Hello all,

We supply small contract turning shops. They keep asking us for a compact slant bed CNC lathe without a tailstock, for bar work and small chucked parts. We expect to sell 120 a year. Our own works will build it. They are machine-tool builders with a sheet-metal shop, but there is no money for press tools or injection moulds, and only one fitter there can scrape. Factory cost should stay under 40,000 euros.

The work is bar up to 40 mm fed through the spindle, and blanks gripped on a 50 mm diameter. The heaviest cut is 2 mm deep at 0.25 mm feed in C45 steel, at 200 m/min on a 50 mm blank. Near-net flanges reach 140 mm diameter and need only 0.5 mm by 0.15 mm. Turned length is up to 140 mm. Small bars need 4,500 rpm. A job uses up to seven tools, any of which should be ready within a second. Diameters must stay within 0.03 mm over a shift.

Our customers already own A2-5 chucks, tools with 20 x 20 mm shanks and 25 mm round boring bars. All of these must fit.

Machines stand in rows. Each has a bay 1,950 mm wide and 1,850 mm deep under a gantry at 1,850 mm, measured over knobs and lamps with all doors shut. The truck that places them lifts 3,000 kg, and the machines travel without fluids. Operators load by hand from the front through an opening at least 400 mm wide. Chips and coolant are taken out from the aisle behind. We want at least 50 litres of coolant in the machine.

Each bay has a 400 V three-phase outlet fused at 40 A, and no compressed air. The halls reach 35 °C in summer and the air is oily. The machine has to meet ISO 23125 for guarding and EN 60204-1 for its electrics.

Please come back with a layout and your reasons for it.

Regards,
Marta Lindqvist

## Design

**What the cuts ask for**

- Roughing: 2 × 0.25 mm = 0.5 mm². At about 2,800 N/mm² that is 1,400 N. I design the slides and turret for 2,000 N.
- Torque on a 50 mm blank: 1,400 N × 0.025 m = 35 N m. At 200 m/min the power is 4.7 kW at 1,270 rpm.
- Flanges: 0.075 mm² gives roughly 250 N, or 17.5 N m at 70 mm radius.

**Fitting it into the bay**

| Question | Option | Result |
|---|---|---|
| Slope | 30° | Z rails 360 mm apart take 312 mm of depth, and chips lie on the covers |
| | 60° | the same rails take 312 mm of height |
| | **45°** | 255 mm each way |
| Electrical cabinet | beside the machine | adds 465 mm to 1,753 mm: too wide for the bay |
| | **behind, over the tanks** | 1,646 mm deep over everything |
| Guides | scraped box ways | one scraper has under two days per machine |
| | **profile rails** | only the headstock's sole is scraped |
| Seven tools | in a row on the slide | 70 mm of air beside each adds over 420 mm of X travel |
| | **eight-station turret** | 145 mm of X travel |
| Spindle drive | motor built into the spindle | a special unit, against the cost aim |
| | belt, 2:1 down | a 6,000 rpm motor gives only 3,000 rpm |
| | **belt, 1:1** | 47 N m rated, 5,000 rpm |

**A spindle that passes 40 mm bar**

The spindle has an A2-5 nose and a 56 mm bore. A draw tube of 55 mm outside and 45 mm inside runs through it to a hollow hydraulic cylinder. With no air in the bay, oil at 40 bar does the clamping. The ring piston, 110 over 70 mm, has 5,655 mm² and pulls 22.6 kN. At the tube's thread root that is about 39 N/mm².

Three angular contact bearings sit close behind the nose. The rear pair slides in its sleeve as the spindle warms. Both main pulleys are 140 mm, so peak torque of 70 N m puts 1,000 N on twelve ribs.

**Slides that carry an overhung tool**

The tool tip lies to the left of the carriages. With a turning tool, the main cutting force loads the lower left carriage under the cross slide most: 2,000 N × 377/234 × 265/210 = 4.1 kN, against a rating of 38.7 kN. Feed force, weight and longer boring bars come on top.

Each 10 mm lead screw is driven directly by a 7.16 N m servo: 2π × 0.9 × 7.16 / 0.010 = 4.05 kN. The X servo has a brake, because its slide would run down the slope.

The screws are stretched by a shim ground 0.015 mm short. On the 280 mm X screw this is used up after 0.015 / (280 × 0.0000115) = 4.7 K. After that the far bearings slide, and the screw grows freely.

**A turret that turns without lifting**

If the disc lifted to index, its seals and coolant port would move too. Instead a toothed piston locks a turning ring to a fixed ring.

- Locking area, 140 over 100 mm: 7,540 mm², or 30 kN at 40 bar, shared between the two rings.
- A 2,000 N cut at 160 mm radius puts 6.8 kN on the turning ring's teeth. Their 30° flanks turn this into 3.9 kN of lift, against 15 kN.
- The servo turns the disc at 3,000 / 26.7 = 112 rpm, so half a turn takes 0.27 s. The 4 mm locking stroke takes 0.15 s at 12 L/min.

Shanks of 20 mm are wedged into the disc's slots. The 25 mm bars go into bolted holders at 154 mm radius, and reach the spindle axis after 141 mm of X travel.

**Getting chips out at the back**

Chips fall into a trough, through the bed, and into a pan that pulls out to the rear. The left slide falls at 36°. The right one manages only 15° under the apron, so five 2.5 mm jets flush it.

**Stopping a thrown jaw**

The door skin is 3 mm steel. The window is 10 mm polycarbonate, with 4 mm toughened glass on the work side to keep chips off it. Both are meant for class B2 of ISO 23125, which an impact test has yet to show.

**Making 120 a year without press tools**

| Pieces | Material | Process and what it asks |
|---|---|---|
| Bed, saddle, cross slide, headstock, turret housing | cast iron GJL-300 | sand-cast, then milled; 1.5° draft where the pattern draws, machining stock on seats |
| Spindle sleeve | cast iron GJL-300 | sand-cast, turned, ground |
| Motor brackets, end supports | cast iron | sand-cast, machined from the sole |
| Spindle, turret shaft, toothed rings, gears | steel 20MnCr5 | turned, teeth cut, case-hardened, ground; run-outs for the wheel |
| Tool disc, holders, wedges | steel 42CrMo4 | turned or milled from toughened bar |
| Main belt pulleys, draw tube, spindle caps, bearing spacers | steel C45 | turned |
| Enclosure, door, cabinet | steel DC01 | laser-cut, folded, powder coated |
| Covers that travel with the slides | stainless steel 304 | laser-cut, folded, passivated |
| Panel brackets, motor plate | mild steel S235 | laser-cut, brackets folded |
| Window pane | polycarbonate | milled, since a laser would char it |

Cast iron damps the cut, and 120 castings a year carry the cost of patterns. Folded sheet needs no press tools of its own.

Bought parts: rails, ball screws, bearings, servos and drives, chuck and cylinder, valves, pumps, switchgear and drag chain.

**Order of assembly**

1. Bed on its mounts, then trough, Z axis and X axis. Screw supports are aligned, screwed down, then reamed for dowels.
2. Turret, built aside; then the covers that travel, with the tool disc fitted once the hood is on.
3. Main motor; headstock, built aside with its spindle cartridge and cylinder; main belt. Two jack screws set the spindle parallel to Z. Then partition and chuck.
4. Enclosure, door and control panel.
5. Oil unit, tanks and pan; then the wired cabinet, whose entry frames close round the machine's cables.

**Check against the brief**

| Target | Verdict |
|---|---|
| 40 mm bar | met: narrowest bore 45 mm; the soft jaws are bored to 50 mm, so bar needs its own set. Open: bar reaching over 961 mm behind the jaws' front turns outside the guard, and needs a guard tube, for which the bay's width leaves only 197 mm |
| Heaviest cut, 35 N m | met: 47 N m rated |
| 140 mm diameter, 140 mm length | met: the turning tip backs off to 135 mm radius; 205 mm of Z travel; see below |
| 4,500 rpm | drive gives 5,000; grip at speed to be tested |
| Seven tools | met: eight stations |
| Tool ready in 1 s | to be tested; about 0.5 s before acceleration and valve delays |
| A2-5, 20 mm shanks, 25 mm bars | met at nose and turret; a chuck whose draw nut is not M55 × 2 needs another draw tube |
| 0.03 mm over a shift | to be tested; the X screw alone uses it up at 12 K of warming, so screw and headstock temperatures must be worked out first |
| Bay 1,950 × 1,850 × 1,850 mm | met: 1,753 × 1,646 × 1,678 mm |
| 3,000 kg | met: 2,600 kg dry |
| 400 mm opening | met: 480 mm, and 450 mm at the lock's tongue |
| Chips and coolant from behind | met; the pump's plug and three hoses come off before the tank is drawn out |
| 50 L coolant | met: 60 L filled |
| 400 V, 40 A, no air | air: met, clamping is hydraulic; current: to be tested, about 33 A estimated |
| 35 °C, oily air | to be tested; filtered fan, and the braking resistor sits outside the cabinet. Its heat balance is still to be worked out; if oil mist passes the filter, a closed cooler must replace the fan |
| ISO 23125, EN 60204-1 | to be tested: jaw impact, interlocks, earthing and insulation |
| 40,000 euros | not costed; the stock motor with belt, bought rails and folded sheet serve it; castings, bought parts and hours must be priced |

Limits and open points:

- At 140 mm diameter the rated torque allows only 670 N of cutting force.
- The turning tool's tip lies level with the disc's face, so faces wider than 70 mm are cut from the facing holder.
- The tip stops 9 mm short of the jaws. With the longest part, 65 mm remains for a drill or boring bar. Deeper bores would need more Z travel; the buyer has yet to say how deep they go.
- Once its stretch is used up, the X screw, held at its upper end, takes up to 2 × 174 × 0.0000115 = 0.004 mm off a turned diameter per kelvin. If that proves too much, the control must correct for it from a sensor that isn't in the model yet.
- The dowel holes in turret housing and disc are reamed through those of the hardened coupling, so the three stay a matched set.
- The right chip slide depends on its jets; a trial with chips must show that five are enough.

design.py (build123d, millimetres) builds the pieces and their assembly, and ends with product, the parts list, where each made piece names the folder of its shop programs. Its other words: bodies: what moves as one, the first standing still; joins: how the copies of a body hold; joints: a tree, each at 0 in the pose drawn; stops: copies that meet at the end of a range; couples: gears, screws, belts and cables; followers: pushed along until they touch; cables: drawn only; order: each copy with the way it comes from, and how far; show: about six seconds of the product at work; pushed: stays until it is moved on; slings: cloth or cord fast to two bodies; yearly: how many are made in a year; spec: the ratings, loads, sizes and flows of such a product; drives: what moves each axis; tools: tool points with their payload; unit: two parts of one bought reducer or screw; harnesses: wires and cables with their ends, holds and runs, cut to length; fills: oil, gas, sand, potting or vacuum in a vessel, not drawn; tolerances: datums, sizes and fits that matter, by piece. Part 1 of 11:

FILE: design.py
"""Slant bed CNC lathe, 160 x 160, with an eight-station servo turret."""
import math
from collections import defaultdict, namedtuple

from build123d import *


# ---- Enclosure: x from the left wall, y from the front panel, z from the floor
T = 2  # sheet; bends have an inside radius of one thickness
WIDTH, DEPTH, TOP = 1550, 1030, 1650
SKIRT_Z, WAIST_Z, ROOF_Z = 190, 816, 1612
POST_W, WALL_Y, WALL_Z = 80, 78, 740
POST_DEPTH, CORNER_Y, BAR_HOLE = 110, 44, 50
LENS_D, LENS_H, LENS_T, STRIP_W, STRIP_Z = 25, 28, 3, 10, 1385
LEFT_COVER_X, LEFT_COVER = -30, (32, 618, 580, 1360)
LEFT_BOX_X, LEFT_BOX = -200, (198, 562, 702, 1157)
LIP = 18
CONSOLE_X, CONSOLE_Y, STEP_Z, JAMB_Y = 1170, 45, (967, 1008), 150
OPENING_X, OPENING_Y, SILL_Z = 690, 440, 812
PARTITION_X, HEADER_Z, SLIDE_TOP, SPINDLE_RING = 604, 1590, 610, (184, 240, 262, 284)  # ring: its bore, the partition's hole, its screws and its rim
GUTTER_Z, SPOUT_X, ROOF_DUCT = 715, (1496, 1540), (1438, 1515, 270, 920, 1586)  # duct: its spans in x and y, and its floor
HATCH, HATCH_GAP, HATCH_FRAME_T, LINER_X = (116, 491, 909, 1550), 3, 15, 1523
RIB_X, RIB_Y, RIB_Z = 1522, (519, 570), (822, 1646)
SIDE_WALL_T, WIPER_POST, PLEAT_Y, PLEAT_Z = 3, (516, 40), (523, 541, 569), (785, 1582)  # post: its front and its width; pleats: their tabs, front and back
RATING_PLATE = (453, 620, 639, 787)
MOTOR_HATCH, BELT_HATCH, STAY_SCREW_Z = (412, 742, 446, 604), (657, 943, 400, 705), 602
LIFT_X, LIFT_Z, LIFT_D = (483, 1274), 215, 70
ARCH_R, ARCH_Z, ARCH_SCREW_Z = 65, 220, 272
BRACKET_T, BRACKET_W, BRACKET_H, LONG_REACH, SHORT_REACH = 10, 80, 90, 176, 81

# ---- Door
DOOR_X, DOOR_Y, DOOR_Z, DOOR_BACK, DOOR_TRAVEL = 568, 45, 760, 470, 480
DOOR_T, GLASS_T = 3, 4  # skin and window are to stop a thrown jaw: ISO 23125 class B2
WINDOW, PANE_T, PANE_LAP = (823, 1071, 1055, 1550), 10, 26
WINDOW_FRAME_T, NUT_PLATE_T, HANDLE_FLAT = PANE_T + GLASS_T + 2 * T, 5, 13
PANE_Y, CLAMP_Y, PANE_PLAY = DOOR_Y + DOOR_T + T, DOOR_Y + DOOR_T + WINDOW_FRAME_T, 0.45
HANDLE_X, HANDLE_Y, HANDLE_Z, HANDLE_L, HANDLE_D, HANDLE_PITCH = 933, -5, 957, 362, 36, 240
POSTS = [HANDLE_X - HANDLE_PITCH / 2, HANDLE_X + HANDLE_PITCH / 2]
TRACK_X, TRACK_L, TRACK_H, TRACK_W, TRACK_Z = 90, 1075, 28, 12, (780, 1632)
TRACK_SCREWS, TRACK_BACK, TRACK_SLOT = [37.5 + 200 * n for n in range(6)], 2, 9  # the track's back is slotted for its screws
ROLLER_X, ROLLER_BAR = (610, 1128), (12, 30)
TOP_TRACK_Y, LOCK_Z = DOOR_BACK + 18, 1500

# ---- Control panel
PANEL, PANEL_Y, FACE_T, PANEL_BACK, EDGE_BREAK = (1170, 1542, 1035, 1656), -75, 8, 33, 0.4
SCREEN, SCREEN_R, GRIP, GRIP_DEPTH = (1242, 1489, 1420, 1607), 2, (-52, 20, 1080, 1608), 16
SEAM_Z, LIGHT_BAR_X = 1384, (1222, 1514)
LIGHT_LEAD, PANEL_LEAD = (1320, SEAM_Z), (1486, 1345)
KEY, KEY_HOLE, KEY_R, KEY_FIELD = 14, 15, 2, (1300, 1502, 1140, 1363, 1229, 1261)
KEYS = [(1242 + 19 * i, 1350 - 19 * j) for i in range(14) for j in range(5)]
KEYS += [(1311 + 68.5 * g + 20.5 * i, z) for g in range(3) for i in range(3) for z in (1242, 1221.5, 1201, 1173.5, 1153)]
BOARD_T, BOARD_POSTS, BOARD_PLUG = 1.6, [(x, 1258) for x in (1320, 1400, 1480)], (1275, 1256)
BUTTONS = [(x, z) for z in (1217, 1182) for x in (1240, 1275)]
KNOB_Z, STOP_X, DIAL_X, HANDWHEEL_X, DEVICE_HOLE = 1082, 1253, (1328, 1397), 1467, 22.5
PIVOT, PANEL_HINGE_Z, USB = (1536, 39), (1140, 1550), (-16, 1196)

# ---- Bed
BED_X, BED_Y = (232, 1450), (195, 1060)
BED_WALL, BED_RIB, PLINTH_Z, PAD_RISE, DECK_BACK = 40, 30, 185, 4, 527
DRAFT, STOCK, BED_STOCK, CAST_R, BED_R = 1.5, 3, 5, 3, 8  # of all castings
PAD_Z, SOLE_Z, FORK_Z, FORKS = 60, 72, 132, ((343, 523), (1097, 1274))
FOOT_POCKET_W, FOOT_POCKET_Z, FOOT_IN = 100, (101, 215), 40
FOOT_BOSS = (115, 80)  # half length along the front and rear walls, and half width
FEET = [(268, 275, (-1, 0)), (650, 235, (0, -1)), (1364, 235, (0, -1)), (1364, 1020, (0, 1)), (650, 1020, (0, 1)), (268, 980, (-1, 0))]
TUNNEL_X, TUNNEL_Z = (767, 1067), 440
LEDGE_Z, LEDGE_W, LEDGE_T = 300, 25, 20
DECK_Z, SHELF_Z, PEDESTAL_Z, PEDESTAL, SLOPE_X, BED_BACK = 470, 380, 640, (290, 585, 215, 515), 730, 1020
PEDESTAL_ROOM, PEDESTAL_T = (330, 540, 255, 470), 48  # its core leaves even walls, and a top that takes the headstock's bolts

# ---- Slope: x along the spindle, u up the slope from the spindle axis, v square off it
SLOPE, SPINDLE_Y, SPINDLE_Z = 45, 380, 926
Z_TRAVEL, X_TRAVEL, LEAD = 205, 145, 10
RAIL_W, RAIL_H, RAIL_PITCH, BLOCK_H, BLOCK_HOLES = 28, 26, 80, 45, 40  # rail 30, square block 30
TAPE_W, TAPE_T = 21, 0.3  # cover tape of the rails
SEAT_Y, SHOULDER_H, GIB_L, GIB_W, GIB_Z, GIB_ANGLE, GIB_SCREW_Y = (-30, 41), 5, 150, 16, -9, 10, 22.5  # a rail's seat and its taper gibs
BED_V, Z_RAIL_U, Z_RAIL_X, Z_RAIL_L, Z_BLOCK_X = -375, (20, 380), 1120, 660, (1055, 1397)
SADDLE_X, SADDLE_U, SADDLE_V, SADDLE_LEDGE_V = (1020, 1445), (-30, 460), -215, -230
X_RAIL_X, X_RAIL_U, X_RAIL_L, X_BLOCK_U = (1118, 1352), 220, 480, (190, 400)  # rails and gibs leave the screws of the Z blocks and the Z nut free
SADDLE_DECK_V, SADDLE_ROOF_V, ARCH_X, ARCH_V, END_PAD_U = -238, -264, (1215, 1315), -304, 45
SADDLE_ROOMS = [(1128, 1337, -5, 138), (1128, 1337, 262, 435), (1128, 1175, 175, 225), (1195, 1337, 160, 240), (1045, 1106, 52, 348), (1359, 1420, 52, 348)]
SLIDE_X, SLIDE_HALF, SLIDE_V = (1062, 1408), 160, -112
SLIDE_PAD_X, NUT_PAD_U, SLIDE_TONGUE, SLIDE_ROOMS = (1105, 1212), (215, 283), -110, [(x, x + 65, 248, 342) for x in (1085, 1320)]
Z_SCREW_X, Z_SCREW_U, X_SCREW_X, X_SCREW_U = 880, 200, 1235, 320
SEAT_DROP, NUT_RISE, CHANNEL_HALF, X_PAD_HALF = 53, 42, 75, 67
Z_SCREW_V, X_SCREW_V = BED_V + BLOCK_H - NUT_RISE, -180
SCREW_D, JOURNAL_D, JOURNAL_L, NUT_L, NUT_FLANGE, NUT_MARGIN = 32, 25, 65, 77, 12, 29  # ball nut 32, screw end 25
THRUST_OD, THRUST_W, SUPPORT_L, CAP_T, CAP_RECESS, CAP_GAP, MOTOR_SEAT = 62, 15, 40, 12, 2, 0.3, -160
SUPPORT_HALF, SUPPORT_TOP, SUPPORT_FOOT, END_FOOT_L, MOTOR_FLANGE_T = 43, 39, (70, -33), 65, 16  # foot: half width and top
NUT_D, NUT_HOUSING, SERVO_SPIGOT, COUPLING_HOLE, FOOT_SEAT_Z = 50, (55, 36, 60), (110, 7), 59, -122
SHIM_T, END_FLOAT, MOTOR_SLOT, SHELL_Z = 4, 1, 26, 45
MOTOR_FLANGE_HALF, COUPLING_WELL, SEAT_LEAD = 65, (32, 12), (THRUST_OD + 0.4, 1.5)  # well: half width and rim; the seat's lead-in
NUT_CIRCLE, FEED_SERVO, FOOT_SCREW_X, THRUST_SPACER_L = 65, (110, 145, 9, 12, 22), (-56, 56), 17  # servo 130: spigot, circle, hole, flange, shaft
WAY_WALL_X, WAY_WALL_Y, WAY_WALL_Z = (585, 1056), 900, (650, 1596)
HOOD_X, HOOD_U, HOOD_V, HOOD_SKIRT_V, HOOD_NOSE, HOOD_TOP, HOOD_BACK, HOOD_SEAM = (1060, 1430), -122, 169, -222, -191, 448, 425, -131
APRON_U, APRON_DROP = -292, 45
BELLOWS_X, BELLOWS_L, BELLOWS_U, BELLOWS_V = SADDLE_X[1] + SIDE_WALL_T, 72, (-25, 425), (-368, -238)

# ---- Spindle: z from the face of the A2-5 nose
NOSE_X, NOSE_D, NOSE_H, NOSE_TAPER, NOSE_FLANGE, NOSE_CIRCLE, SPINDLE_BORE = 640, 82.563, 13, 7.125, 133, 104.8, 56
BUTTON_D, BUTTON_SINK = 15.9, 6  # the nose's drive button
FRONT_BEARING, FRONT_BEARING_Z = (90, 140, 24), (-69, -93, -133)
REAR_BEARING, REAR_BEARING_Z = (80, 125, 22), (-312, -334)
SLEEVE_D, SLEEVE_FLANGE, SLEEVE_CIRCLE, SLEEVE_Z = 175, 230, 205, (-338, -62, -40)
HEAD_X, HEAD_R, HEAD_FOOT, HEAD_BOLT_X, HEAD_BOLT_Y, FIN_PITCH, FIN_H = (305, 578), 125, 50, (345, 441.5, 538), 103, 30, 14
HEAD_PIVOT_Y, HEAD_JACK_X, HEAD_JACK_GAP = 72, (-110, 110), 5
PULLEY_D, PULLEY_Z, PULLEY_W, RIBS, RIB_PITCH, RIB_DEPTH, RIB_LAND, RIB_ANGLE = 140, -445, 60, 12, 3.56, 3, 0.3, 40
TIMING_TEETH, TIMING_D, TIMING_Z, TIMING_W, TIMING_SCREW_Z, ENCODER_RISE = 60, 94.35, -365, 14, 16.4, 190  # 5M
TAIL_Z, CYLINDER_Z, TUBE_Z, CYLINDER_PORT_Z, CYLINDER_PILOT = -495, -510, (-550, 32), (-108, -140), (100, 5)
SPINDLE_THREADS = [(90, 2, -155, -136), (80, 2, -465, -443), (75, 2, TAIL_Z, -481)]  # diameter, pitch, start and end
TAIL_D, TUBE_THREAD, SPINDLE_KEY, SPINDLE_KEY_X, SPINDLE_KEY_Z, MOTOR_KEY = 77, (55, 2, 30, 22), (12, 8, 40), 35, -413, (10, 8, 50)
FLINGER_Z, FLANGE_T, TARGET_Z, COLLECTOR_Z, COLLECTOR_D, LEAK_Z = -31, 1.5, -203, (-230, -180), 116, -103
CHUCK_D, CHUCK_L, CHUCK_STROKE, JAW_STROKE, WEDGE_PLAY, JAW_SCREW_R, WORK_D = 169, 91, 12, 2.75, 0.15, (50, 70), 50
GRIP_RESERVE, WEDGE_SLOPE = 4, (JAW_STROKE + 2 * WEDGE_PLAY) / CHUCK_STROKE  # the jaws meet the work with so much of the piston's stroke left
JAW_RESERVE = GRIP_RESERVE * WEDGE_SLOPE
MOTOR_X, MOTOR_Y, MOTOR_HEIGHT, MOTOR_PLATE_T, MOTOR_PLATE_HALF, TENSIONER_X = 275, 800, 112, 20, 175, 170
PLATE_SLOTS, JACK_SCREW_X, ENCODER_SLOTS = [(x, y) for x in (110, 230) for y in (-135, 135)], (-25, 25), [(-20, -84), (20, -84)]
BELT_SLACK, BELT_TAKE_UP = 10, 20  # the motor plate's way forward, to fit the belt, and back, to tension it
MOTOR_Z = SHELF_Z + MOTOR_PLATE_T + MOTOR_HEIGHT

# ---- Turret: z from the disc's face, x up the slope
DISC_X, TURRET_U, CENTRE_H, SPACER_T = 975, 295, 63, 10
STATIONS, DISC_R, DISC_T, SLOT_W, SLOT_DEPTH, RECESS_D = 8, 125, 66, 40, 25, 132
HOLDER_W, HOLDER_R, BAR_R, BAR_D, TENON_W, TENON_H, HOLDER_SCREWS = 86, 175, 154, 25, 20, 4, [(t, z) for t in (-31, 31) for z in (22, 54)]
WEDGE_SCREW_R, WEDGE_SCREW_T, WEDGE_R, SET_SCREWS = (82, 110), -7.5, (68, DISC_R - 1), [(BAR_R - 3, z) for z in (9, 39)]
PORT_T, PORT_Z, BALL_D, BALL_SINK, BALL_SCREW, NOZZLE_R, HOLDER_PIN = 19, 42, 12, 5.2, 10, DISC_R + 13, (35, 40)
SLOT_ROOT, RECESS_DEPTH, DISC_BORE, WEDGE_FLANK, SEAT_TOE, WEDGE_DRAW = 50, SLOT_DEPTH + 3, 50, [(-16, 1), (-13, 21)], 22, 3
SHIELD_D, SHIELD_T, COLLAR_D = 216, 11, 236
DISC_CIRCLE, SHIELD_CIRCLE, COLLAR_CIRCLE, INLET_D = 76, 200, 214, 8
SHAFT_FLANGE, SHAFT_NECK, RING_FACE_Z, NOSE_BORE, SLEEVE_COLLAR = (100, 80), (56, 128), 70, (130, 107), (145, 87)  # diameters and where they end
TURRET_BEARING, TURRET_BEARING_Z, LOCK_BEARING = (50, 80, 16), (136, 152), (62, 70, 21, 14)  # the last: its needle and its thrust part, across and long
LOCK_BORES, LOCK_FLOOR_Z, SEAL_LEAD = (140, 100), 120, (1.8, 2.5)  # lead-in for an O-ring: so much wider, and so long
RING_CIRCLE, BUSH_D, BUSH_Z, BUSH_SEAL_Z, COOLANT_IN = 162, 12, (DISC_T, 92, 102), 89, (80, 168)  # bush: face, tail and spring seat
BUSH_SPRING = (11.5, 1, 4, 18)  # outside, wire, active coils and free length: 15 N
FEELER_X, FEELER_Z, FEELER_SEAL_Z, GASKET_T = 60, (116, 258, 274), 140, 1  # feeler: root and the two switches
BOSS_D, BOSS_Z, HOUSING_Z, HOUSING_HALF, HOUSING_TOP, FOOT_HALF, FOOT_T = 184, 84, (128, 230), 90, 105, 115, 25
FACE_TEETH, FACE_TOOTH_Z, LOCK_STROKE, LOCK_PORTS = 24, (92, 95), 4, ((0, 107.5), (45, 119.5))  # ports: angle and z
TOOTH_HALF, TOOTH_PLAY, FLANK, TURNING_TEETH, FIXED_TEETH, PISTON_TEETH = 3.2, 0.3, 30, (89, 100), (101, 120), (86, 122)
CORD, PISTON_SEALS, SHAFT_SEAL, SLEEVE_SEAL_Z = 3, {"Nose seal": (125, 100), "Piston seal": (135, 112), "Tail seal": (95, 125)}, (99, 75), 101  # bore and z
MODULE, GEAR_TEETH, PINION_TEETH, GEAR_Z, BACKLASH, REDUCTION = 1.5, 64, 24, (196, 216), 0.06, 10
GEAR_CENTRES = MODULE * (GEAR_TEETH + PINION_TEETH) / 2
PINION_SHIFT = 0.75  # in modules, for a full rim over the pinion's keyway; the gear is shifted inward as much
PINION_BEARING, PINION_END_PLAY = (30, 47, 9), 0.5  # 61906 on the pinion's nose
REDUCER_Z, REDUCER_L, PINION_SCREW_Z = 247, 75, 226

# ---- Rear: cabinet and fluids
CABINET_Y, CABINET_LIP, CABINET_DOOR, CABINET_DOOR_T = 1495, 50, (35, 773, 840, 1626), 16
CABINET_MID = (WAIST_Z + TOP) / 2
CABINET_HINGE, CAM_LOCK_X, FAN_AT, FAN_CUT, PEDAL_AT = (27, 1503), 715, (250, 1000), 223, (940, 1250)
CAM_TONGUE, CAM_Z = (12, 45, 3), (-24, -20)  # tongue: half width, reach and the rise of its ramps
PLATE_Y, PLATE_X, PLATE_W, PLATE_Z, CABINET_ARM_X, ISOLATOR = 1052, (400, 1150), 660, (890, 1550), (330, 1090), (1350, 1450)
SEAL_BAR, SEAL_INSET, SEAL_R, SEAL_H, EARTH_BAR, ARM_T = 10, 9, 20, 5, (130, 16, 8), 6
DRIVE_CASES = {"Spindle drive": (180, 300, 232), "Servo drive": (80, 180, 180), "Line filter": (60, 250, 150)}
DRIVE_Z, SPINDLE_DRIVE_X, SERVO_DRIVE_X, FILTER_X, EARTH_AT, EARTH_PITCH = 1350, 200, (420, 510, 600), 695, (335, 1130), 20
TERMINAL_Z, SWITCHGEAR_Z, CONTROL_Z, RAIL_L = 945, 1145, 1390, 600  # the rails
RESISTOR, RESISTOR_AT, RESISTOR_GLAND = (90, 300, 70), (1140, 1280), (1160, 920)  # on the cabinet's left wall
END_STOP_W, RAIL_CASES = 10, {  # width, height, depth, the terminals in each row, and how far these stand off the plate
    "Power supply": (85, 125, 135, 10, 45), "Safety relay": (45, 100, 122, 12, 45), "IO module": (110, 100, 82, 16, 45), "Breaker": (53.4, 85, 75, 3, 32),
    "Main contactor": (55, 120, 125, 3, 32), "Pump contactor": (45, 58, 80, 5, 40), "Terminal row": (124, 48, 49, 20, 24), "Power terminals": (122, 56, 49, 12, 22),
    "Servo breaker": (53.4, 85, 75, 3, 32), "Fuse block": (66, 90, 75, 12, 42)}
OIL_SHELF, OIL_SHELF_Z, SHELF_T, OIL_TANK, OIL_TANK_Z = (1165, 1493, 1068, 1500), 282, 6, (1195, 1463, 1100, 1455), (290, 450)
LID_T, PUMP_AT, MANIFOLD, VALVE_Z, FILLER_AT = 8, (1290, 1200), (1285, 1355, 1310, 1370), (672, 575), (1417, 1425)
TANK, TANK_Z, COOLANT_PUMP_AT, PAN_Y = (360, 1140, 1105, 1490), (30, 270), (560, 1290), (BED_Y[0] - T, 1400)
TANK_LID_T, PAN_PLAY = 6, 1.5
OIL_COOLER = (70, 237, 267)  # half its width, its foot and its top over the lid
OIL_BAFFLE = (1290, 75, 15)  # its place in y, its height and its corners' notches
RIM_T, LEVEL_AT, LEVEL_PITCH, TANK_DRAIN_AT, TRANSMITTER_Z = 6, (1260, 375), 76, (1340, 308), 515
LID_SEAT = OIL_TANK_Z[1] + RIM_T + 2
LID_Z, TANK_LID_Z = LID_SEAT + LID_T, TANK_Z[1] + TANK_LID_T
FLUSH_PIPE, FLUSH_X, FLUSH_JET, FLUSH_JETS = (10, 1, 620), 1536, 2.5, range(70, 500, 100)  # pipe: diameter, wall and length
LAMP_AT = (1260, 195, 1186)

# ---- Cables and hoses
G8, G4, G38, G2 = (9.73, 0.907), (13.16, 1.337), (16.66, 1.337), (20.96, 1.814)  # G1/8, G1/4, G3/8 and G1/2: diameter and pitch
FINE_M8, OIL_PORT_Z, OUTLET_PITCH = (8, 1), 35.5, 16
NG6_PORTS = {"P": (1.25, -10.4), "A": (-7.55, 0), "T": (1.25, 10.4), "B": (9.95, 0)}
VALVE_X, PRESSURE_Y, RETURN_AT, SERVICE_Y = 1320, 1322, (1300, 1340), 1354
PRESSURE_AT = (VALVE_X + NG6_PORTS["P"][0], PRESSURE_Y)
CHAIN_Y, CHAIN_R, CHAIN_W, CHAIN_H, CHAIN_END, CHAIN_PAD, CHAIN_X = 981.5, 125, 73, 35, 40, 5, (1290, 1400, 1395)  # fixed end, bend and moving end
CHAIN_LINKS, CABLE_R, CLAMP_AT, HOOD_NOTCH = 11, 75, (1368, 444, 122), (348, 115)
Cable = namedtuple("Cable", "kind d colours")
PHASES, SENSOR_CORES = ["brown", "black", "grey", "green-yellow"], ["brown", "blue", "black", "white"]
PAIRS = ["white", "brown", "green", "yellow", "grey", "pink", "blue", "red", "black", "violet"]  # DIN 47100
SERVO_CABLE, ENCODER_CABLE = Cable("4x1.5 screened PUR chain cable 1000 V, orange", 8.5, PHASES), Cable("8x0.25 screened PUR chain cable, twisted pairs, green", 6.5, PAIRS)
PUMP_CABLE, SENSOR_CABLE = Cable("4x1 PUR cable 600 V", 7.5, PHASES), Cable("4x0.34 PUR chain cable", 5.5, SENSOR_CORES)
CABLES = {"mains": Cable("4x10 rubber cable H07RN-F", 21, PHASES), "main motor": Cable("4x6 screened PUR cable 1000 V, orange", 14, PHASES),
          "main feedback": Cable("10x0.25 screened PUR cable, twisted pairs, green", 7.5, PAIRS),
          "x motor": Cable("4x1.5 + 2x0.75 screened PUR chain cable 1000 V, orange", 10.5, [*PHASES, "red 0.75 mm2", "blue 0.75 mm2"]),
          "resistor": Cable("5x1.5 screened silicone cable 1000 V", 12.3, ["brown", "black", "green-yellow", "grey", "blue"]),
          "door lock": Cable("6x0.5 PUR cable, yellow", 7.5, PAIRS), "stop button": Cable("4x0.5 PUR robot cable, yellow", 5.5, SENSOR_CORES),
          "panel supply": Cable("3x0.75 PUR robot cable", 5.5, ["brown", "blue", "green-yellow"]), "bus": Cable("Cat6 screened PUR flex patch cable, green", 5.5, []),
          "way oiler": Cable("4x0.75 PUR cable", PUMP_CABLE.d, SENSOR_CORES),
          "switch": Cable("3x0.25 PUR cable", 3.8, SENSOR_CORES), "cabinet fan": Cable("2x0.75 flex cable", 5.5, SENSOR_CORES), "usb": Cable("USB cable", 4, []),
          **dict.fromkeys(("z motor", "turret motor"), SERVO_CABLE), **dict.fromkeys(("oil pump", "coolant pump", "motor fan"), PUMP_CABLE),
          **dict.fromkeys(("x encoder", "z encoder", "turret encoder", "spindle encoder"), ENCODER_CABLE),
          **dict.fromkeys(("chuck switches", "turret switches", "chuck valve", "turret valve", "oil pressure", "chuck pressure", "status light", "work lamp"), SENSOR_CABLE)}
EARTH_D, PANEL_BUNDLE = 5.7, 12.3  # the bed's earth wire, and the panel's three cables in their braid
ENTRY_FRAME, ENTRY_CUT, ENTRY_PITCH, ENTRY_SCREWS, LOW_ENTRY_Z = (147, 38, 20), (112, 24), 21, 130, 842  # split frames with five inserts
ENTRIES = {  # the frame, the middle of its cut-out, and what its inserts take
    "spindle": ("Spindle entry-1", (200, DEPTH + T, LOW_ENTRY_Z), ["chuck switches", "status light", "spindle encoder", "main motor", "main feedback"]),
    "saddle": ("Saddle entry-1", (413, DEPTH + T, LOW_ENTRY_Z), [None, "motor fan", "bed earth", "x motor", "x encoder"]),
    "turret": ("Turret entry-1", (563, DEPTH + T, LOW_ENTRY_Z), ["turret motor", "turret encoder", "turret switches", "z motor", "z encoder"]),
    "console": ("Control entry-1", (1437, DEPTH + T, 1620), ["door lock", "work lamp", "bus", "panel supply", "stop button"]),
    "floor": ("Control entry-2", (1172, 1380, WAIST_Z + T), ["oil pump", "oil pressure", "chuck pressure", "turret valve", "chuck valve"])}
FLOOR_GLANDS = {"mains": (30, 1350), "coolant pump": (480, 1290), "way oiler": (175, 1235)}
GLAND_SIZES = {"Gland M20": (20, 24, PUMP_CABLE.d), "Gland M32": (32, 36, CABLES["mains"].d), "Split gland": (32, 36, PANEL_BUNDLE)}  # thread, flats and bore
GLAND_FOR = {"mains": "Gland M32", "coolant pump": "Gland M20", "way oiler": "Gland M20", "resistor": "Split gland", "panel": "Split gland"}
CHAIN_LANES = {"x motor": (975, 6), "x encoder": (975, -6), "turret motor": (964.5, 6), "turret encoder": (964.5, -6), "turret switches": (957, -6)}  # y, and inward of the middle
OIL_LANE, RELIEF_L, HOSE_LANE_Y = (957, 6), 12, 981.2
MAST_Y, MAST_T, MAST_ARM, MAST_FINGER = 948, 3, (1165, 1333, 1353), (1175, 1392)  # arm: its tip, its lower and its upper edge; finger: its middle and its top
MAST_X, MAST_Z = {"turret motor": 1324, "turret encoder": 1338, "turret switches": 1352}, {"x motor": 1364, "x encoder": 1378}
CLAMP_X, LOOP_SLACK = {"turret motor": 1343, "turret encoder": 1360, "turret switches": 1376}, 90  # the slack is for the X travel
TIE_W, TIE_H, TIE_FOOT, BRIDGE_L, TIE_BAR_L, TIE_BAR_W = 10, 16, 16, 36, 112, 20  # welded bridges for cable ties
TIE_SLOT, TIE_PITCH, TIE_LANES = (8, 4), 14, 6  # on a bar each cable lies between two slots
SCREEN_RAIL, SCREEN_RAIL_Z, SCREEN_RAIL_H = (105, 645), 1085, 124  # it takes the drives' cables and earths their screens
SOCKET_RISE, SOCKET_REACH = 24, 20  # a servo's angled sockets, over its case and from its middle
MOTOR_SOCKETS, ENCODER_SOCKET, LOCK_SOCKET = {"main motor": (172, -20, 40), "main feedback": (215, 30, 23)}, (36, 40), (CONSOLE_X + 22, 75)
HOSE_HOLES = {"chuck A": (120, 785, 11), "chuck B": (150, 760, 11), "release": (645, 740, 11), "lock": (668, 710, 11), "coolant": (620, 670, 12),
              "leak": (102, 748, 25), "collector": (450, 410, 16), "flush": (1480, 560, 16), "way oil": (300, 700, 6)}  # x, z, hose
GROMMETS = [("Small grommet", 11, 22), ("Grommet", 16, 22), ("Large grommet", 25, 32)]  # bore and hole
GUARD_Z, CLIP_H, LINK_PITCH = 370, 6, 46
DUCT, RISER, DUCT_PITCH, DUCT_SLOT, DUCT_Z = (636, 60, 80), (636, 60, 100), 20, 15, (1025, 1265, 1515)  # length, width and depth
POWER_LANE, CONTROL_LANE = PLATE_Y + 20, PLATE_Y + 60  # in the ducts 400 V lies at the back, 24 V in front
HOOK_X, HOOK_Z, TROUGH_X = (880, 1040), (665, 698, 800), 780
OILER_SOCKET, VALVE_SOCKET, FAN_TERMINAL = (-15, 125, 215), (-80, 0, 58), (-92, -100, -35)
LEAK_AT, DRAIN_AT, RETURN_PIPE = (1420, 1150), (450, 1170), (14, 2, 130)  # pipe: diameter, wall and length

X, Y, Z = Vector(1, 0, 0), Vector(0, 1, 0), Vector(0, 0, 1)
COS = math.cos(math.radians(SLOPE))
U, V = Vector(0, COS, COS), Vector(0, -COS, COS)
CUT = Mode.SUBTRACT


def frame(origin, way, across=None):
    """A place whose z axis points along way."""
    return Plane(origin, x_dir=across, z_dir=way).location


def slope(u, v, origin=(SPINDLE_Y, SPINDLE_Z)):
    """y and z of a point of the slope."""
    return (origin[0] + (u - v) * COS, origin[1] + (u + v) * COS)


def slope_z(y, v):
    """Height of the plane v over y."""
    return SPINDLE_Z + y - SPINDLE_Y + v / COS


HOME = Location()
SLANT = Pos(0, SPINDLE_Y, SPINDLE_Z) * Rot(SLOPE, 0, 0)
SPINDLE = frame((NOSE_X, SPINDLE_Y, SPINDLE_Z), X, Y)
TURRET = SLANT * frame((DISC_X, TURRET_U, 0), X, Y)
HOOD = Pos(0, *slope(TURRET_U, 0))
Z_FEED = SLANT * frame((Z_SCREW_X, Z_SCREW_U, Z_SCREW_V), X, Y)
X_FEED = SLANT * frame((X_SCREW_X, X_SCREW_U, X_SCREW_V), -Y, X)
DECK_Y = SPINDLE_Y + DECK_Z - SPINDLE_Z - BED_V / COS  # where the slope meets the deck
CREST = slope(Z_RAIL_U[1] + 40, BED_V)
TROUGH = [(WALL_Y + T, DOOR_Z), (WALL_Y + T, 640), (200, DECK_Z), (DECK_Y, DECK_Z), slope(BELLOWS_U[0] + 8, BED_V)]
DROP_HOLE = (TUNNEL_X[0] + 25, TUNNEL_X[1] - 25, 230, 425)
CONSOLE = [(0, WAIST_Z), (0, STEP_Z[0]), (CONSOLE_Y, STEP_Z[1]), (CONSOLE_Y, TOP), (DEPTH, TOP)]
HOOD_SIDE = [slope(HOOD_U, HOOD_SKIRT_V, (0, 0)), (HOOD_NOSE, HOOD_U / COS - HOOD_NOSE), (HOOD_NOSE, HOOD_NOSE + HOOD_V / COS),
             (HOOD_TOP - HOOD_V / COS, HOOD_TOP), (HOOD_BACK, HOOD_TOP), (HOOD_BACK, HOOD_BACK + HOOD_SKIRT_V / COS)]
APRON_EDGE = slope(APRON_U, SLIDE_V + T, (0, 0))

# Metric screws: pitch, clearance hole, counterbore, cap head, button head and its height, key
Metric = namedtuple("Metric", "pitch clear sink cap button dome key")
METRIC = {3: Metric(0.5, 3.4, 6.5, 5.5, 5.7, 1.65, 2.5), 4: Metric(0.7, 4.5, 8, 7, 7.6, 2.2, 3), 5: Metric(0.8, 5.5, 10, 8.5, 9.5, 2.75, 4),
          6: Metric(1, 6.6, 11, 10, 10.5, 3.3, 5), 8: Metric(1.25, 9, 14, 13, 14, 4.4, 6), 10: Metric(1.5, 11, 17, 16, 17.5, 5.5, 8),
          12: Metric(1.75, 13.5, 20, 18, 0, 0, 10), 16: Metric(2, 17.5, 26, 24, 0, 0, 14)}
CLINCH_HOLE = 6.4  # for a clinch nut M5

# A hole goes in along -z of its place. DRILLINGS holds, piece by piece, the holes that no screw asks for.
Hole = namedtuple("Hole", "kind d depth place pitch", defaults=[0])
DRILLINGS = defaultdict(list)


# =====================================================================================================================
# Features. Each works on the part that is being built. Outlines across X are (y, z), across Y (x, z), across Z (x, y).
# =====================================================================================================================
def across(axis, at):
    return {"X": Plane.YZ.offset(at), "Y": Plane.XZ.offset(-at), "Z": Plane.XY.offset(at)}[axis]


def along(axis):
    return {"X": X, "Y": Y, "Z": Z}[axis]


def rect(a0, a1, b0, b1, grow=0):
    """Its edges are numbered: 0 low in b, 1 high in a, 2 high in b, 3 low in a."""
    return [(a0 - grow, b0 - grow), (a1 + grow, b0 - grow), (a1 + grow, b1 + grow), (a0 - grow, b1 + grow)]


def circle_of(d, count, z, start=0):
    return [(d / 2 * math.cos(a), d / 2 * math.sin(a), z) for a in (math.radians(start + 360 * k / count) for k in range(count))]


def prism(axis, outline, start, end, mode=Mode.ADD, r=0):
    """r rounds all corners of the outline; a corner's third number rounds that one."""
    with BuildSketch(across(axis, start)) as section:
        Polygon(*[tuple(corner)[:2] for corner in outline], align=None)
        if r:
            fillet(section.vertices(), r)
        for a, b, radius in (corner for corner in outline if len(corner) > 2):
            fillet(section.vertices().sort_by_distance((a, b))[0], radius)
    extrude(section.sketch, end - start, dir=along(axis), mode=mode)


def block(x0, x1, y0, y1, z0, z1, mode=Mode.ADD):
    with Locations(((x0 + x1) / 2, (y0 + y1) / 2, (z0 + z1) / 2)):
        Box(abs(x1 - x0), abs(y1 - y0), abs(z1 - z0), mode=mode)


def rounds(axis, d, start, end, centres=((0, 0),), mode=Mode.ADD):
    with BuildSketch(across(axis, start)) as section:
        with Locations(*[tuple(c[:2]) for c in centres]):
            Circle(d / 2)
    extrude(section.sketch, end - start, dir=along(axis), mode=mode)


def bores(axis, d, start, end, centres=((0, 0),)):
    rounds(axis, d, start, end, centres, CUT)


def slots(axis, length, width, start, end, centres, turn=0, mode=CUT):
    with BuildSketch(across(axis, start)) as section:
        with Locations(*centres):
            SlotOverall(length, width, rotation=turn)
    extrude(section.sketch, end - start, dir=along(axis), mode=mode)


def hexagon(flats, start, end, mode=Mode.ADD):
    with BuildSketch(Plane.XY.offset(start)) as section:
        RegularPolygon(flats / 2, 6, major_radius=False)
    extrude(section.sketch, end - start, dir=Z, mode=mode)


def turned(*profile, mode=Mode.ADD):
    """Revolves a closed profile of (diameter, z) about z; a third number chamfers that corner."""
    corners, outline = [Vector(p[0] / 2, p[1]) for p in profile], []
    for k, (corner, (_, _, *bevel)) in enumerate(zip(corners, profile)):
        neighbours = corners[k - 1], corners[(k + 1) % len(corners)]
        outline += [corner + (other - corner).normalized() * bevel[0] for other in neighbours] if bevel else [corner]
    with BuildSketch(Plane.XZ) as section:
        Polygon(*outline, align=None)
    revolve(section.sketch, Axis.Z, mode=mode)


def drafted(axis, outline, start, end, r=0, edge=0, mode=Mode.ADD, draft=DRAFT):
    """A cast prism that narrows from start to end. r rounds its corners, edge its far rim."""
    with BuildSketch(across(axis, start)) as section:
        Polygon(*outline, align=None)
        if r:
            fillet(section.vertices(), r)
    way, face = along(axis) * (end - start), section.sketch.face()
    solid = Solid.extrude_taper(face if face.normal_at().dot(way) > 0 else -face, way, draft)
    add(solid.fillet(edge, solid.faces().sort_by(Axis((0, 0, 0), way))[-1].edges()) if edge else solid, mode=mode)


def cast_wells(d, depth, places):
    """Round pockets that lighten a heavy place."""
    well = Solid.make_cone(d / 2 - 2, d / 2, depth, Plane.XY.offset(-depth))
    well = well.fillet(5, well.edges().sort_by(Axis.Z)[:1])
    add([well.moved(place) for place in places], mode=CUT)


def inside_corners(part):
    """The edges at which two faces meet in a hollow angle."""
    sides = defaultdict(list)
    for face in part.faces():
        for edge in face.edges():
            sides[edge].append((face.normal_at(edge @ 0.5), edge % 0.5))
    return ShapeList(edge for edge, ((first, way), *other) in sides.items() if other and first.cross(other[0][0]).dot(way) < -0.2)


def ring(bore, outside, z0, z1, mode=Mode.ADD):
    turned((bore, z0), (outside, z0), (outside, z1), (bore, z1), mode=mode)


def setback(angle, t, r):
    return (r + t if angle > 0 else r) * math.tan(math.radians(abs(angle)) / 2)


def bend_section(at, heading, side, angle, t, r):
    """Section of a bend that turns toward side, where the metal lies; and the point, heading and side after it."""
    centre = at + side * (r + t if angle > 0 else -r)
    hinge = Axis((0, 0, 0), heading.cross(side))
    outer, inner = ([centre + (p - centre).rotate(hinge, angle * k / 2) for k in range(3)] for p in (at, at + side * t))
    edges = [Edge.make_three_point_arc(*outer), Edge.make_line(outer[2], inner[2]), Edge.make_three_point_arc(*inner[::-1]), Edge.make_line(inner[0], outer[0])]
    return Face(Wire(edges)), outer[2], heading.rotate(hinge, angle), side.rotate(hinge, angle)


def leg_section(at, heading, side, length, t):
    return Face(Wire.make_polygon([at, at + heading * length, at + heading * length + side * t, at + side * t]))


def folded(axis, line, start, end, left=True, t=T, r=None):
    """A sheet folded along axis. line runs along one of its faces; the metal lies to the left of it, or to the right."""
    r, plane = r or t, across(axis, start)
    points = [plane.from_local_coords(p) for p in line]
    normal = plane.z_dir * (1 if left else -1)
    legs = [b - a for a, b in zip(points, points[1:])]
    angles = [0, *(math.degrees(math.atan2(a.cross(b).dot(normal), a.dot(b))) for a, b in zip(legs, legs[1:])), 0]
    at, heading = points[0], legs[0].normalized()
    side, sections = normal.cross(heading), []
    for leg, before, after in zip(legs, angles, angles[1:]):
        flat = leg.length - setback(before, t, r) - setback(after, t, r)
        sections.append(leg_section(at, heading, side, flat, t))
        at += heading * flat
        if after:
            section, at, heading, side = bend_section(at, heading, side, after, t, r)
            sections.append(section)
    add([Solid.extrude(s, along(axis) * (end - start)) for s in sections])


def sheet(axis, at, inward, outline, flanges, t=T, r=None):
    """A panel with its outer face at `at` and its metal toward inward (1 or -1). flanges: {edge: [(angle, length), ...]};
    a leg may add how far it stops short of the edge's first and second corner. Box corners meet edge to edge."""
    r, plane, normal, n = r or t, across(axis, at), along(axis) * inward, len(outline)
    corners = [plane.from_local_coords(p) for p in outline]
    ways = [(corners[(k + 1) % n] - corners[k]).normalized() for k in range(n)]
    up = sum((corners[k - 1].cross(corners[k]) for k in range(n)), Vector()).normalized()
    outs = [w.cross(up) for w in ways]
    backs = [setback(flanges[k][0][0], t, r) if k in flanges else 0 for k in range(n)]
    base = [corners[k] - ways[k - 1] * (backs[k] / ways[k - 1].dot(outs[k])) - ways[k] * (backs[k - 1] / ways[k].dot(outs[k - 1])) for k in range(n)]
    solids = [Solid.extrude(Face(Wire.make_polygon(base)), normal * t)]
    for k, legs in flanges.items():
        way, span = ways[k], (corners[(k + 1) % n] - corners[k]).length
        first, last = (base[k] - corners[k]).dot(way), (base[(k + 1) % n] - corners[k]).dot(way)
        point, heading, side = corners[k] - outs[k] * backs[k], outs[k], normal
        for i, (angle, length, *short) in enumerate(legs):
            short = short or (0, 0)
            first, last = max(first, short[0]), min(last, span - short[1])
            closes = [(r - 0.1) * (i == 0 and angle == 90 and not s and j % n in flanges) for s, j in zip(short, (k - 1, k + 1))]
            section, point, heading, side = bend_section(point, heading, side, angle, t, r)
            solids.append(Solid.extrude(section.translate(way * first), way * (last - first)))
            flat = length - setback(angle, t, r) - (setback(legs[i + 1][0], t, r) if i + 1 < len(legs) else 0)
            solids.append(Solid.extrude(leg_section(point + way * (first - closes[0]), heading, side, flat, t), way * (last - first + sum(closes))))
            point += heading * flat
    add(solids)


def all_round(*legs):
    return {k: list(legs) for k in range(4)}


def facing(way, spots, place=HOME):
    """Places at spots, which look toward way."""
    return [place * frame(spot, way) for spot in spots]


def grid(xs, ys, zs):
    return [(x, y, z) for x in xs for y in ys for z in zs]


def holes(kind, d, depth, places):
    """kind: drilled, reamed, counterbored or countersunk."""
    pilot = holes("drilled", round(d - 0.2, 1), depth, places) if kind == "reamed" else []
    return pilot + [Hole(kind, d, depth, place) for place in places]


def pointed_holes(d, depth, places):
    """Drilled holes whose points break into another passage."""
    return holes("drilled", d, depth, places) + holes("countersunk", d, 0.3 * d, [place * Pos(0, 0, -depth) for place in places])


def tapped_holes(size, depth, places, beyond=3):
    """size: a coarse metric size, or diameter and pitch. The core hole goes so many pitches beyond the thread."""
    d, pitch = size if isinstance(size, tuple) else (size, METRIC[size].pitch)
    return holes("drilled", round(d - pitch + 0.01, 1), depth + beyond * pitch, places) + [Hole("tapped", d, depth, place, pitch) for place in places]


def drilling(d, start, end, place=HOME):
    """A passage from the face at start to the point end."""
    way = Vector(start) - Vector(end)
    return holes("drilled", d, way.length, facing(way, [start], place))


SHORT_CORES = {"Panel face": 1.5}  # pitches of core hole beyond the thread, where the drill's point comes near a face that is seen


def holes_of(name):
    """All the holes of a piece, in its own coordinates."""
    copy, to_piece, found = f"{name}-1", PLACES[name][0].inverse(), []
    for f in FASTENINGS:
        size = METRIC[f.d]

        def at(z):
            return [to_piece * place * Pos(0, 0, z) for place in f.places]

        if copy in f.through:
            found += holes("drilled", size.clear, f.grip, at(0)) + holes("counterbored", size.sink, f.sink, at(f.sink)) * bool(f.sink)
        if copy == f.into:
            found += tapped_holes(f.d, f.length - f.grip + 2 * size.pitch, at(-f.grip), SHORT_CORES.get(name, 3) * ("folder" in PIECES[name]))
    return found + DRILLINGS[name]


def screw_holes(name):
    """Drills, reams, counterbores and taps the piece."""
    def tool(hole):
        floor = Plane.XY.offset(-hole.depth)
        return Solid.make_cone(0, hole.d / 2, hole.depth, floor) if hole.kind == "countersunk" else Solid.make_cylinder(hole.d / 2, hole.depth, floor)

    if tools := [tool(hole).moved(hole.place) for hole in holes_of(name)]:
        add(tools, mode=CUT)


# =====================================================================================================================
# Standard parts
# =====================================================================================================================
def make_cap_screw(d, length):
    size = METRIC[d]
    with BuildPart() as screw:
        turned((0, -length), (d - size.pitch, -length), (d, size.pitch / 2 - length), (d, 0), (size.cap, 0), (size.cap, 0.9 * d), (size.cap - 0.2 * d, d), (0, d))
        hexagon(size.key, 0.45 * d, d, CUT)
    return screw.part


def make_button_screw(d, length):
    size = METRIC[d]
    with BuildPart() as screw:
        turned((0, -length), (d - size.pitch, -length), (d, size.pitch / 2 - length), (d, 0), (size.button, 0), (size.button, 0.15 * size.dome),
               (0.8 * size.button, 0.6 * size.dome), (0.76 * d, size.dome), (0, size.dome))
        hexagon(0.6 * d, 0.4 * size.dome, size.dome, CUT)
    return screw.part


def make_hex_screw(d, length):
    with BuildPart() as screw:
        turned((0, -length), (d, -length, METRIC[d].pitch / 2), (d, 0), (0, 0))
        hexagon(1.6 * d, 0, 0.64 * d)
    return screw.part


def make_set_screw(d, length):
    size = METRIC[d]
    with BuildPart() as screw:
        turned((0, -length), (d - size.pitch, -length), (d, size.pitch / 2 - length), (d, 0), (0, 0))
        hexagon(d / 2, -0.6 * d, 0, CUT)
    return screw.part


def make_sunk_screw(d, length):
    pitch = METRIC[d].pitch
    with BuildPart() as screw:
        turned((0, -length), (d, -length, pitch / 2), (d, -0.62 * d), (2.24 * d, 0), (0, 0))
        hexagon(2 * d / 3, -0.4 * d, 0, CUT)
    return screw.part


def make_dowel(d, length):
    with BuildPart() as pin:  # m6
        turned((0, 0), (d + 0.015, 0, 0.1 * d), (d + 0.015, length, 0.1 * d), (0, length))
    return pin.part


def plain_ring(bore, outside, width):
    with BuildPart() as piece:
        ring(bore, outside, 0, width)
    return piece.part


def spacer_ring(bore, outside, width):
    with BuildPart() as spacer:
        turned(*((d, z, 0.5) for d, z in rect(bore, outside, 0, width)))
    return spacer.part


def hex_nut(thread, flats, height):
    with BuildPart() as nut:
        hexagon(flats, 0, height)
        bores("Z", thread, 0, height)
    return nut.part


def make_clinch_nut():
    with BuildPart() as nut:
        turned((5, -0.9), (CLINCH_HOLE, -0.9), (CLINCH_HOLE, 0), (8.7, 0), (8.7, 2), (5, 2))
    return nut.part


def o_ring(bore, cord):
    with BuildPart() as seal:
        Torus((bore + cord) / 2, cord / 2)
    return seal.part


def outer_ring(bore, outside, width):
    """Angular contact bearing; its back lies on z = 0."""
    mean, ball = (bore + outside) / 2, 0.28 * (outside - bore)
    with BuildPart() as race:
        turned((mean + 0.4 * ball, 0), (outside - 2, 0), (outside, 1), (outside, width - 1), (outside - 2, width), (mean + 0.94 * ball, width),
               (mean + 0.94 * ball, width / 2), (mean + 0.4 * ball, width / 2))
        with Locations((0, 0, width / 2)):
            Torus(mean / 2, 0.52 * ball, mode=CUT)
    return race.part

def inner_ring(bore, outside, width):
    """With its cage and balls."""
    mean, ball = (bore + outside) / 2, 0.28 * (outside - bore)
    with BuildPart() as race:
        turned((bore, 1), (bore + 2, 0), (mean - 0.6 * ball, 0), (mean - 0.6 * ball, width), (bore + 2, width), (bore, width - 1))
        with Locations(*circle_of(mean, int(2.6 * mean / ball), width / 2)):
            Sphere(ball / 2)
        ring(mean - 0.24 * ball, mean + 0.24 * ball, 0.07 * width, 0.93 * width)
    return race.part


def lock_nut(thread, outside, width):
    with BuildPart() as nut:
        turned((thread, 0), (outside - 6, 0), (outside, 2), (outside, width), (thread, width))
        with PolarLocations(outside / 2, 4):
            Box(5, 6, 2 * width, mode=CUT)
    return nut.part


def parallel_key(width, height, length):
    """DIN 6885 A, lying along z with its underside on x = 0."""
    with BuildPart() as key:
        slots("X", length, width, 0, height, [(0, 0)], 90, Mode.ADD)
    return key.part


def servo_case(square, length, spigot, circle, hole, flange, shaft, side=-1):
    """The flange's face lies on z = 0. The angled sockets of encoder and power stand on +y, and look along x toward side."""
    half, cover = square / 2, min(45, square / 2 - 2)
    with BuildPart() as case:
        block(-half, half, -half, half, 25 - length, 0)
        chamfer(case.edges().filter_by(Axis.Z), 0.06 * square)
        bores("Z", 2 * hole, -length, -flange, circle_of(circle, 4, 0, 45))
        bores("Z", hole, -flange, 0, circle_of(circle, 4, 0, 45))
        rounds("Z", 2 * cover, -length, 25 - length)
        rounds("Z", spigot, 0, 3)
        for z, d in ((44 - length, 14), (79 - length, 23 if square > 100 else 17)):
            block(-14, 14, half, half + 12, z - 14, z + 14)
            rounds("Y", d - 3, half + 12, half + SOCKET_RISE, [(0, z)])
            rounds("X", d, *sorted((-12 * side, SOCKET_REACH * side)), [(half + SOCKET_RISE, z)])
        bores("Z", shaft + 0.2, -0.7 * length, 3)
    return case.part


def servo_shaft(d, reach, inside):
    with BuildPart() as shaft:
        turned((0, -inside), (d, -inside), (d, reach - 1), (d - 2, reach), (0, reach))
    return shaft.part


# =====================================================================================================================
# Bed and mounts
# =====================================================================================================================
def rail_seat():
    """What is cut from a rib to seat a rail: the shoulder, the floor and the gib's groove, across the rail and up from its foot."""
    w, top = RAIL_W / 2, SHOULDER_H + 2 * BED_STOCK
    lip = w + GIB_W + (SHOULDER_H - GIB_Z) * math.tan(math.radians(GIB_ANGLE))
    return [(SEAT_Y[0] - 8, top), (SEAT_Y[0] - 8, SHOULDER_H), (-w, SHOULDER_H), (-w, 0), (w, 0), (w, GIB_Z), (w + GIB_W, GIB_Z), (lip, SHOULDER_H),
            (SEAT_Y[1] + 8, SHOULDER_H), (SEAT_Y[1] + 8, top)]


# Pads on the bed's sides, by the side they look to, as spans along that side and in z
BRACKET_SPOTS = {"-X": (420, 820), "+X": (420, 820), "-Y": (290, 1160)}
BED_PADS = {side: [(at - 44, at + 44, PLINTH_Z + BED_R, SKIRT_Z + BRACKET_H + 6) for at in spots] for side, spots in BRACKET_SPOTS.items()}
BED_PADS["-X"] += [(240, 980, GUARD_Z - 32, GUARD_Z - 4)]
BED_PADS["+Y"] = [(x - 4, end, 280, 367) for x, end in zip(CABINET_ARM_X, (CABINET_ARM_X[0] + 64, 1436))]
BELLOWS_SCREW_U, BELLOWS_SCREW_V = (40, 200, 360), BED_V - 95
BED_PADS["+X"] += [(y - 22, y + 22, z - 22, z + 22) for y, z in (slope(u, BELLOWS_SCREW_V) for u in BELLOWS_SCREW_U)]
BED_SIDES = {"-X": BED_X[0], "+X": BED_X[1], "-Y": BED_Y[0], "+Y": BED_Y[1]}
MOTOR_PADS, CHIP_HOLE = [(x, x + 120, 610, 1018) for x in (300, 480)], (TUNNEL_X[0] + 20, TUNNEL_X[1] - 20, 225, 430)
SOLE_PADS = [(a, b, *span) for a, b, depth in ((BED_X[0], FORKS[0][0], 135), (568, TUNNEL_X[0], 85), (FORKS[1][1], BED_X[1], 85))
             for span in ((BED_Y[0], BED_Y[0] + depth), (BED_Y[1] - depth, BED_Y[1]))]
SCREW_PADS, SCREW_PAD_V = [(Z_SCREW_X + a, Z_SCREW_X + b) for a, b in ((-127, 5), (335, 410))], Z_SCREW_V - SEAT_DROP


def slope_rib(u0, u1, top, root, stock):
    """Section of a rib along the slope; its lower flank leans so that it draws from the sand."""
    return [slope(u, v) for u, v in ((u0 - 1.1 * (top - root), root), (u1, root), (u1, top + stock), (u0 + 1.1 * stock, top + stock))]


def bed_outside(stock=0):
    """The bed without its rooms, with so much stock on the faces that are machined. Cores form its four sides, so these have no draft."""
    (x0, x1), (y0, y1), skin, floor, shelf = BED_X, BED_Y, BED_V - 12, SCREW_PAD_V - 6, SHELF_Z - 6
    left, right, front, lean = x0 + PAD_RISE, x1 - PAD_RISE, y0 + PAD_RISE, math.tan(math.radians(DRAFT))
    low, high, brow = Z_SCREW_U - CHANNEL_HALF - 10, Z_SCREW_U + CHANNEL_HALF, (CREST[0] + (BED_V - skin) / COS, CREST[1])
    channel = [(*slope(u, v), CAST_R) for u, v in ((high + 1.1 * (skin - floor), skin), (high, floor), (low, floor), (low, skin))]
    with BuildPart() as bed:
        prism("X", [(DECK_Y, shelf), (BED_BACK, shelf), (BED_BACK, CREST[1]), brow, *channel,
                    (DECK_Y + (BED_V - skin) / COS, DECK_Z, 2 * BED_R), (DECK_Y, DECK_Z)], SLOPE_X, right)
        prism("Y", [(SLOPE_X, shelf), (SLOPE_X + lean * (TOP - shelf), TOP), (SLOPE_X, TOP)], y0, y1, CUT)
        prism("X", [(front, PLINTH_Z), (y1 - PAD_RISE, PLINTH_Z), (y1 - PAD_RISE, shelf, CAST_R), (DECK_BACK + 3, shelf, BED_R), (DECK_BACK, DECK_Z),
                    (front, DECK_Z, CAST_R)], left, right)
        block(x0, x1, y0, y1, SOLE_Z, PLINTH_Z)
        drafted("Z", rect(*PEDESTAL), DECK_Z, PEDESTAL_Z + stock, r=16)
        fillet(bed.faces().filter_by(Axis.Z).filter_by_position(Axis.Z, DECK_Z - 1, DECK_Z + 1)[0].inner_wires()[0].edges(), 10)
        for pad in SOLE_PADS:
            drafted("Z", rect(*pad), SOLE_Z, PAD_Z - stock)
        for pad in MOTOR_PADS:
            drafted("Z", rect(*pad), shelf, SHELF_Z + stock, r=15, draft=20)
        for u in Z_RAIL_U:
            prism("X", slope_rib(u + SEAT_Y[0], u + SEAT_Y[1], BED_V + SHOULDER_H, skin, stock), SLOPE_X + 20, right)
        prism("X", [CREST, (CREST[0], CREST[1] - BED_RIB), brow], SLOPE_X + 20, right)  # the crest runs level up to the rail's rib, under the drag chain and its screws
        for span in SCREW_PADS:
            prism("X", [slope(u, v) for u, v in rect(low, high + 20, floor, SCREW_PAD_V + stock)], *span)
        for side, pads in BED_PADS.items():
            out = 1 if side[0] == "+" else -1
            for pad in pads:
                prism(side[1], rect(*pad), BED_SIDES[side] - out * PAD_RISE, BED_SIDES[side] + out * stock)
        fillet(inside_corners(bed.part), CAST_R)
    return bed.part


def bed_rooms():
    """What the cores leave open inside the bed. Each room opens to the floor or to the rear."""
    (x0, x1), (y0, y1), (t0, t1), w, rib = BED_X, BED_Y, TUNNEL_X, BED_WALL, BED_RIB
    under, dip, back = BED_V - 12 - w, SCREW_PAD_V - 6 - w, BED_BACK - w
    section = [slope(u, v) for u, v in ((-205, under), (Z_SCREW_U - 160, under), (Z_SCREW_U - 115, dip), (Z_SCREW_U + 92, dip), (Z_SCREW_U + 140, under), (Z_RAIL_U[1] + 15, under))]
    section += [(back, section[-1][1]), (back, section[0][1])]
    with BuildPart() as rooms:
        for a, b, floor, rear_roof in ((x0 + w, 533, FORK_Z + w, SHELF_Z - w), (533 + rib, t0 - w, SOLE_Z + w, SHELF_Z - w), (t1 + w, x1 - w, FORK_Z + w, TUNNEL_Z)):
            for c, d, roof in ((y0 + w, DECK_BACK - w, DECK_Z - w), (DECK_BACK - w + rib, 735, rear_roof), (735 + rib, back, rear_roof)):
                room = Solid.make_box(b - a, d - c, roof - floor, Plane((a, c, floor)))
                add(room.fillet(15, room.edges()))
                prism("Z", rect(a + 30, b - 30, max(c, y0 + 115) + 30, min(d, y1 - 135) - 30), SOLE_Z, floor, r=30)
        (a, b, c, d), floor = PEDESTAL_ROOM, DECK_Z - 2 * w
        room = Solid.make_box(b - a, d - c, PEDESTAL_Z - PEDESTAL_T - floor, Plane((a, c, floor)))
        add(room.fillet(15, room.edges()))
        for a, b in ((SLOPE_X + w + 5, 960), (960 + rib, 1185), (1185 + rib, x1 - w)):
            room = Solid.extrude(Face(Wire.make_polygon([(a, y, z) for y, z in section])), X * (b - a))
            add(room.fillet(BED_R, room.edges()))
            prism("Y", rect(a + 35, b - 35, 560, 820), back, BED_BACK, r=40)
        for x, y, (sideways, _) in FEET:  # walls round the stud pockets
            wide, deep = FOOT_BOSS[bool(sideways)], FOOT_BOSS[1]
            prism("Z", rect(x - wide, x + wide, y - deep, y + deep), SOLE_Z, FOOT_POCKET_Z[1] + rib, CUT, r=25)
    return rooms.part


def tunnel_wall(x, inward):
    """One side of the chip tunnel, from below its ledge for the pan up to the roof."""
    tip = x + inward * LEDGE_W
    return [(x, LEDGE_Z - 2 * LEDGE_T, BED_R), (tip, LEDGE_Z - LEDGE_T, CAST_R), (tip, LEDGE_Z, CAST_R), (x, LEDGE_Z, CAST_R), (x, TUNNEL_Z, BED_R)]
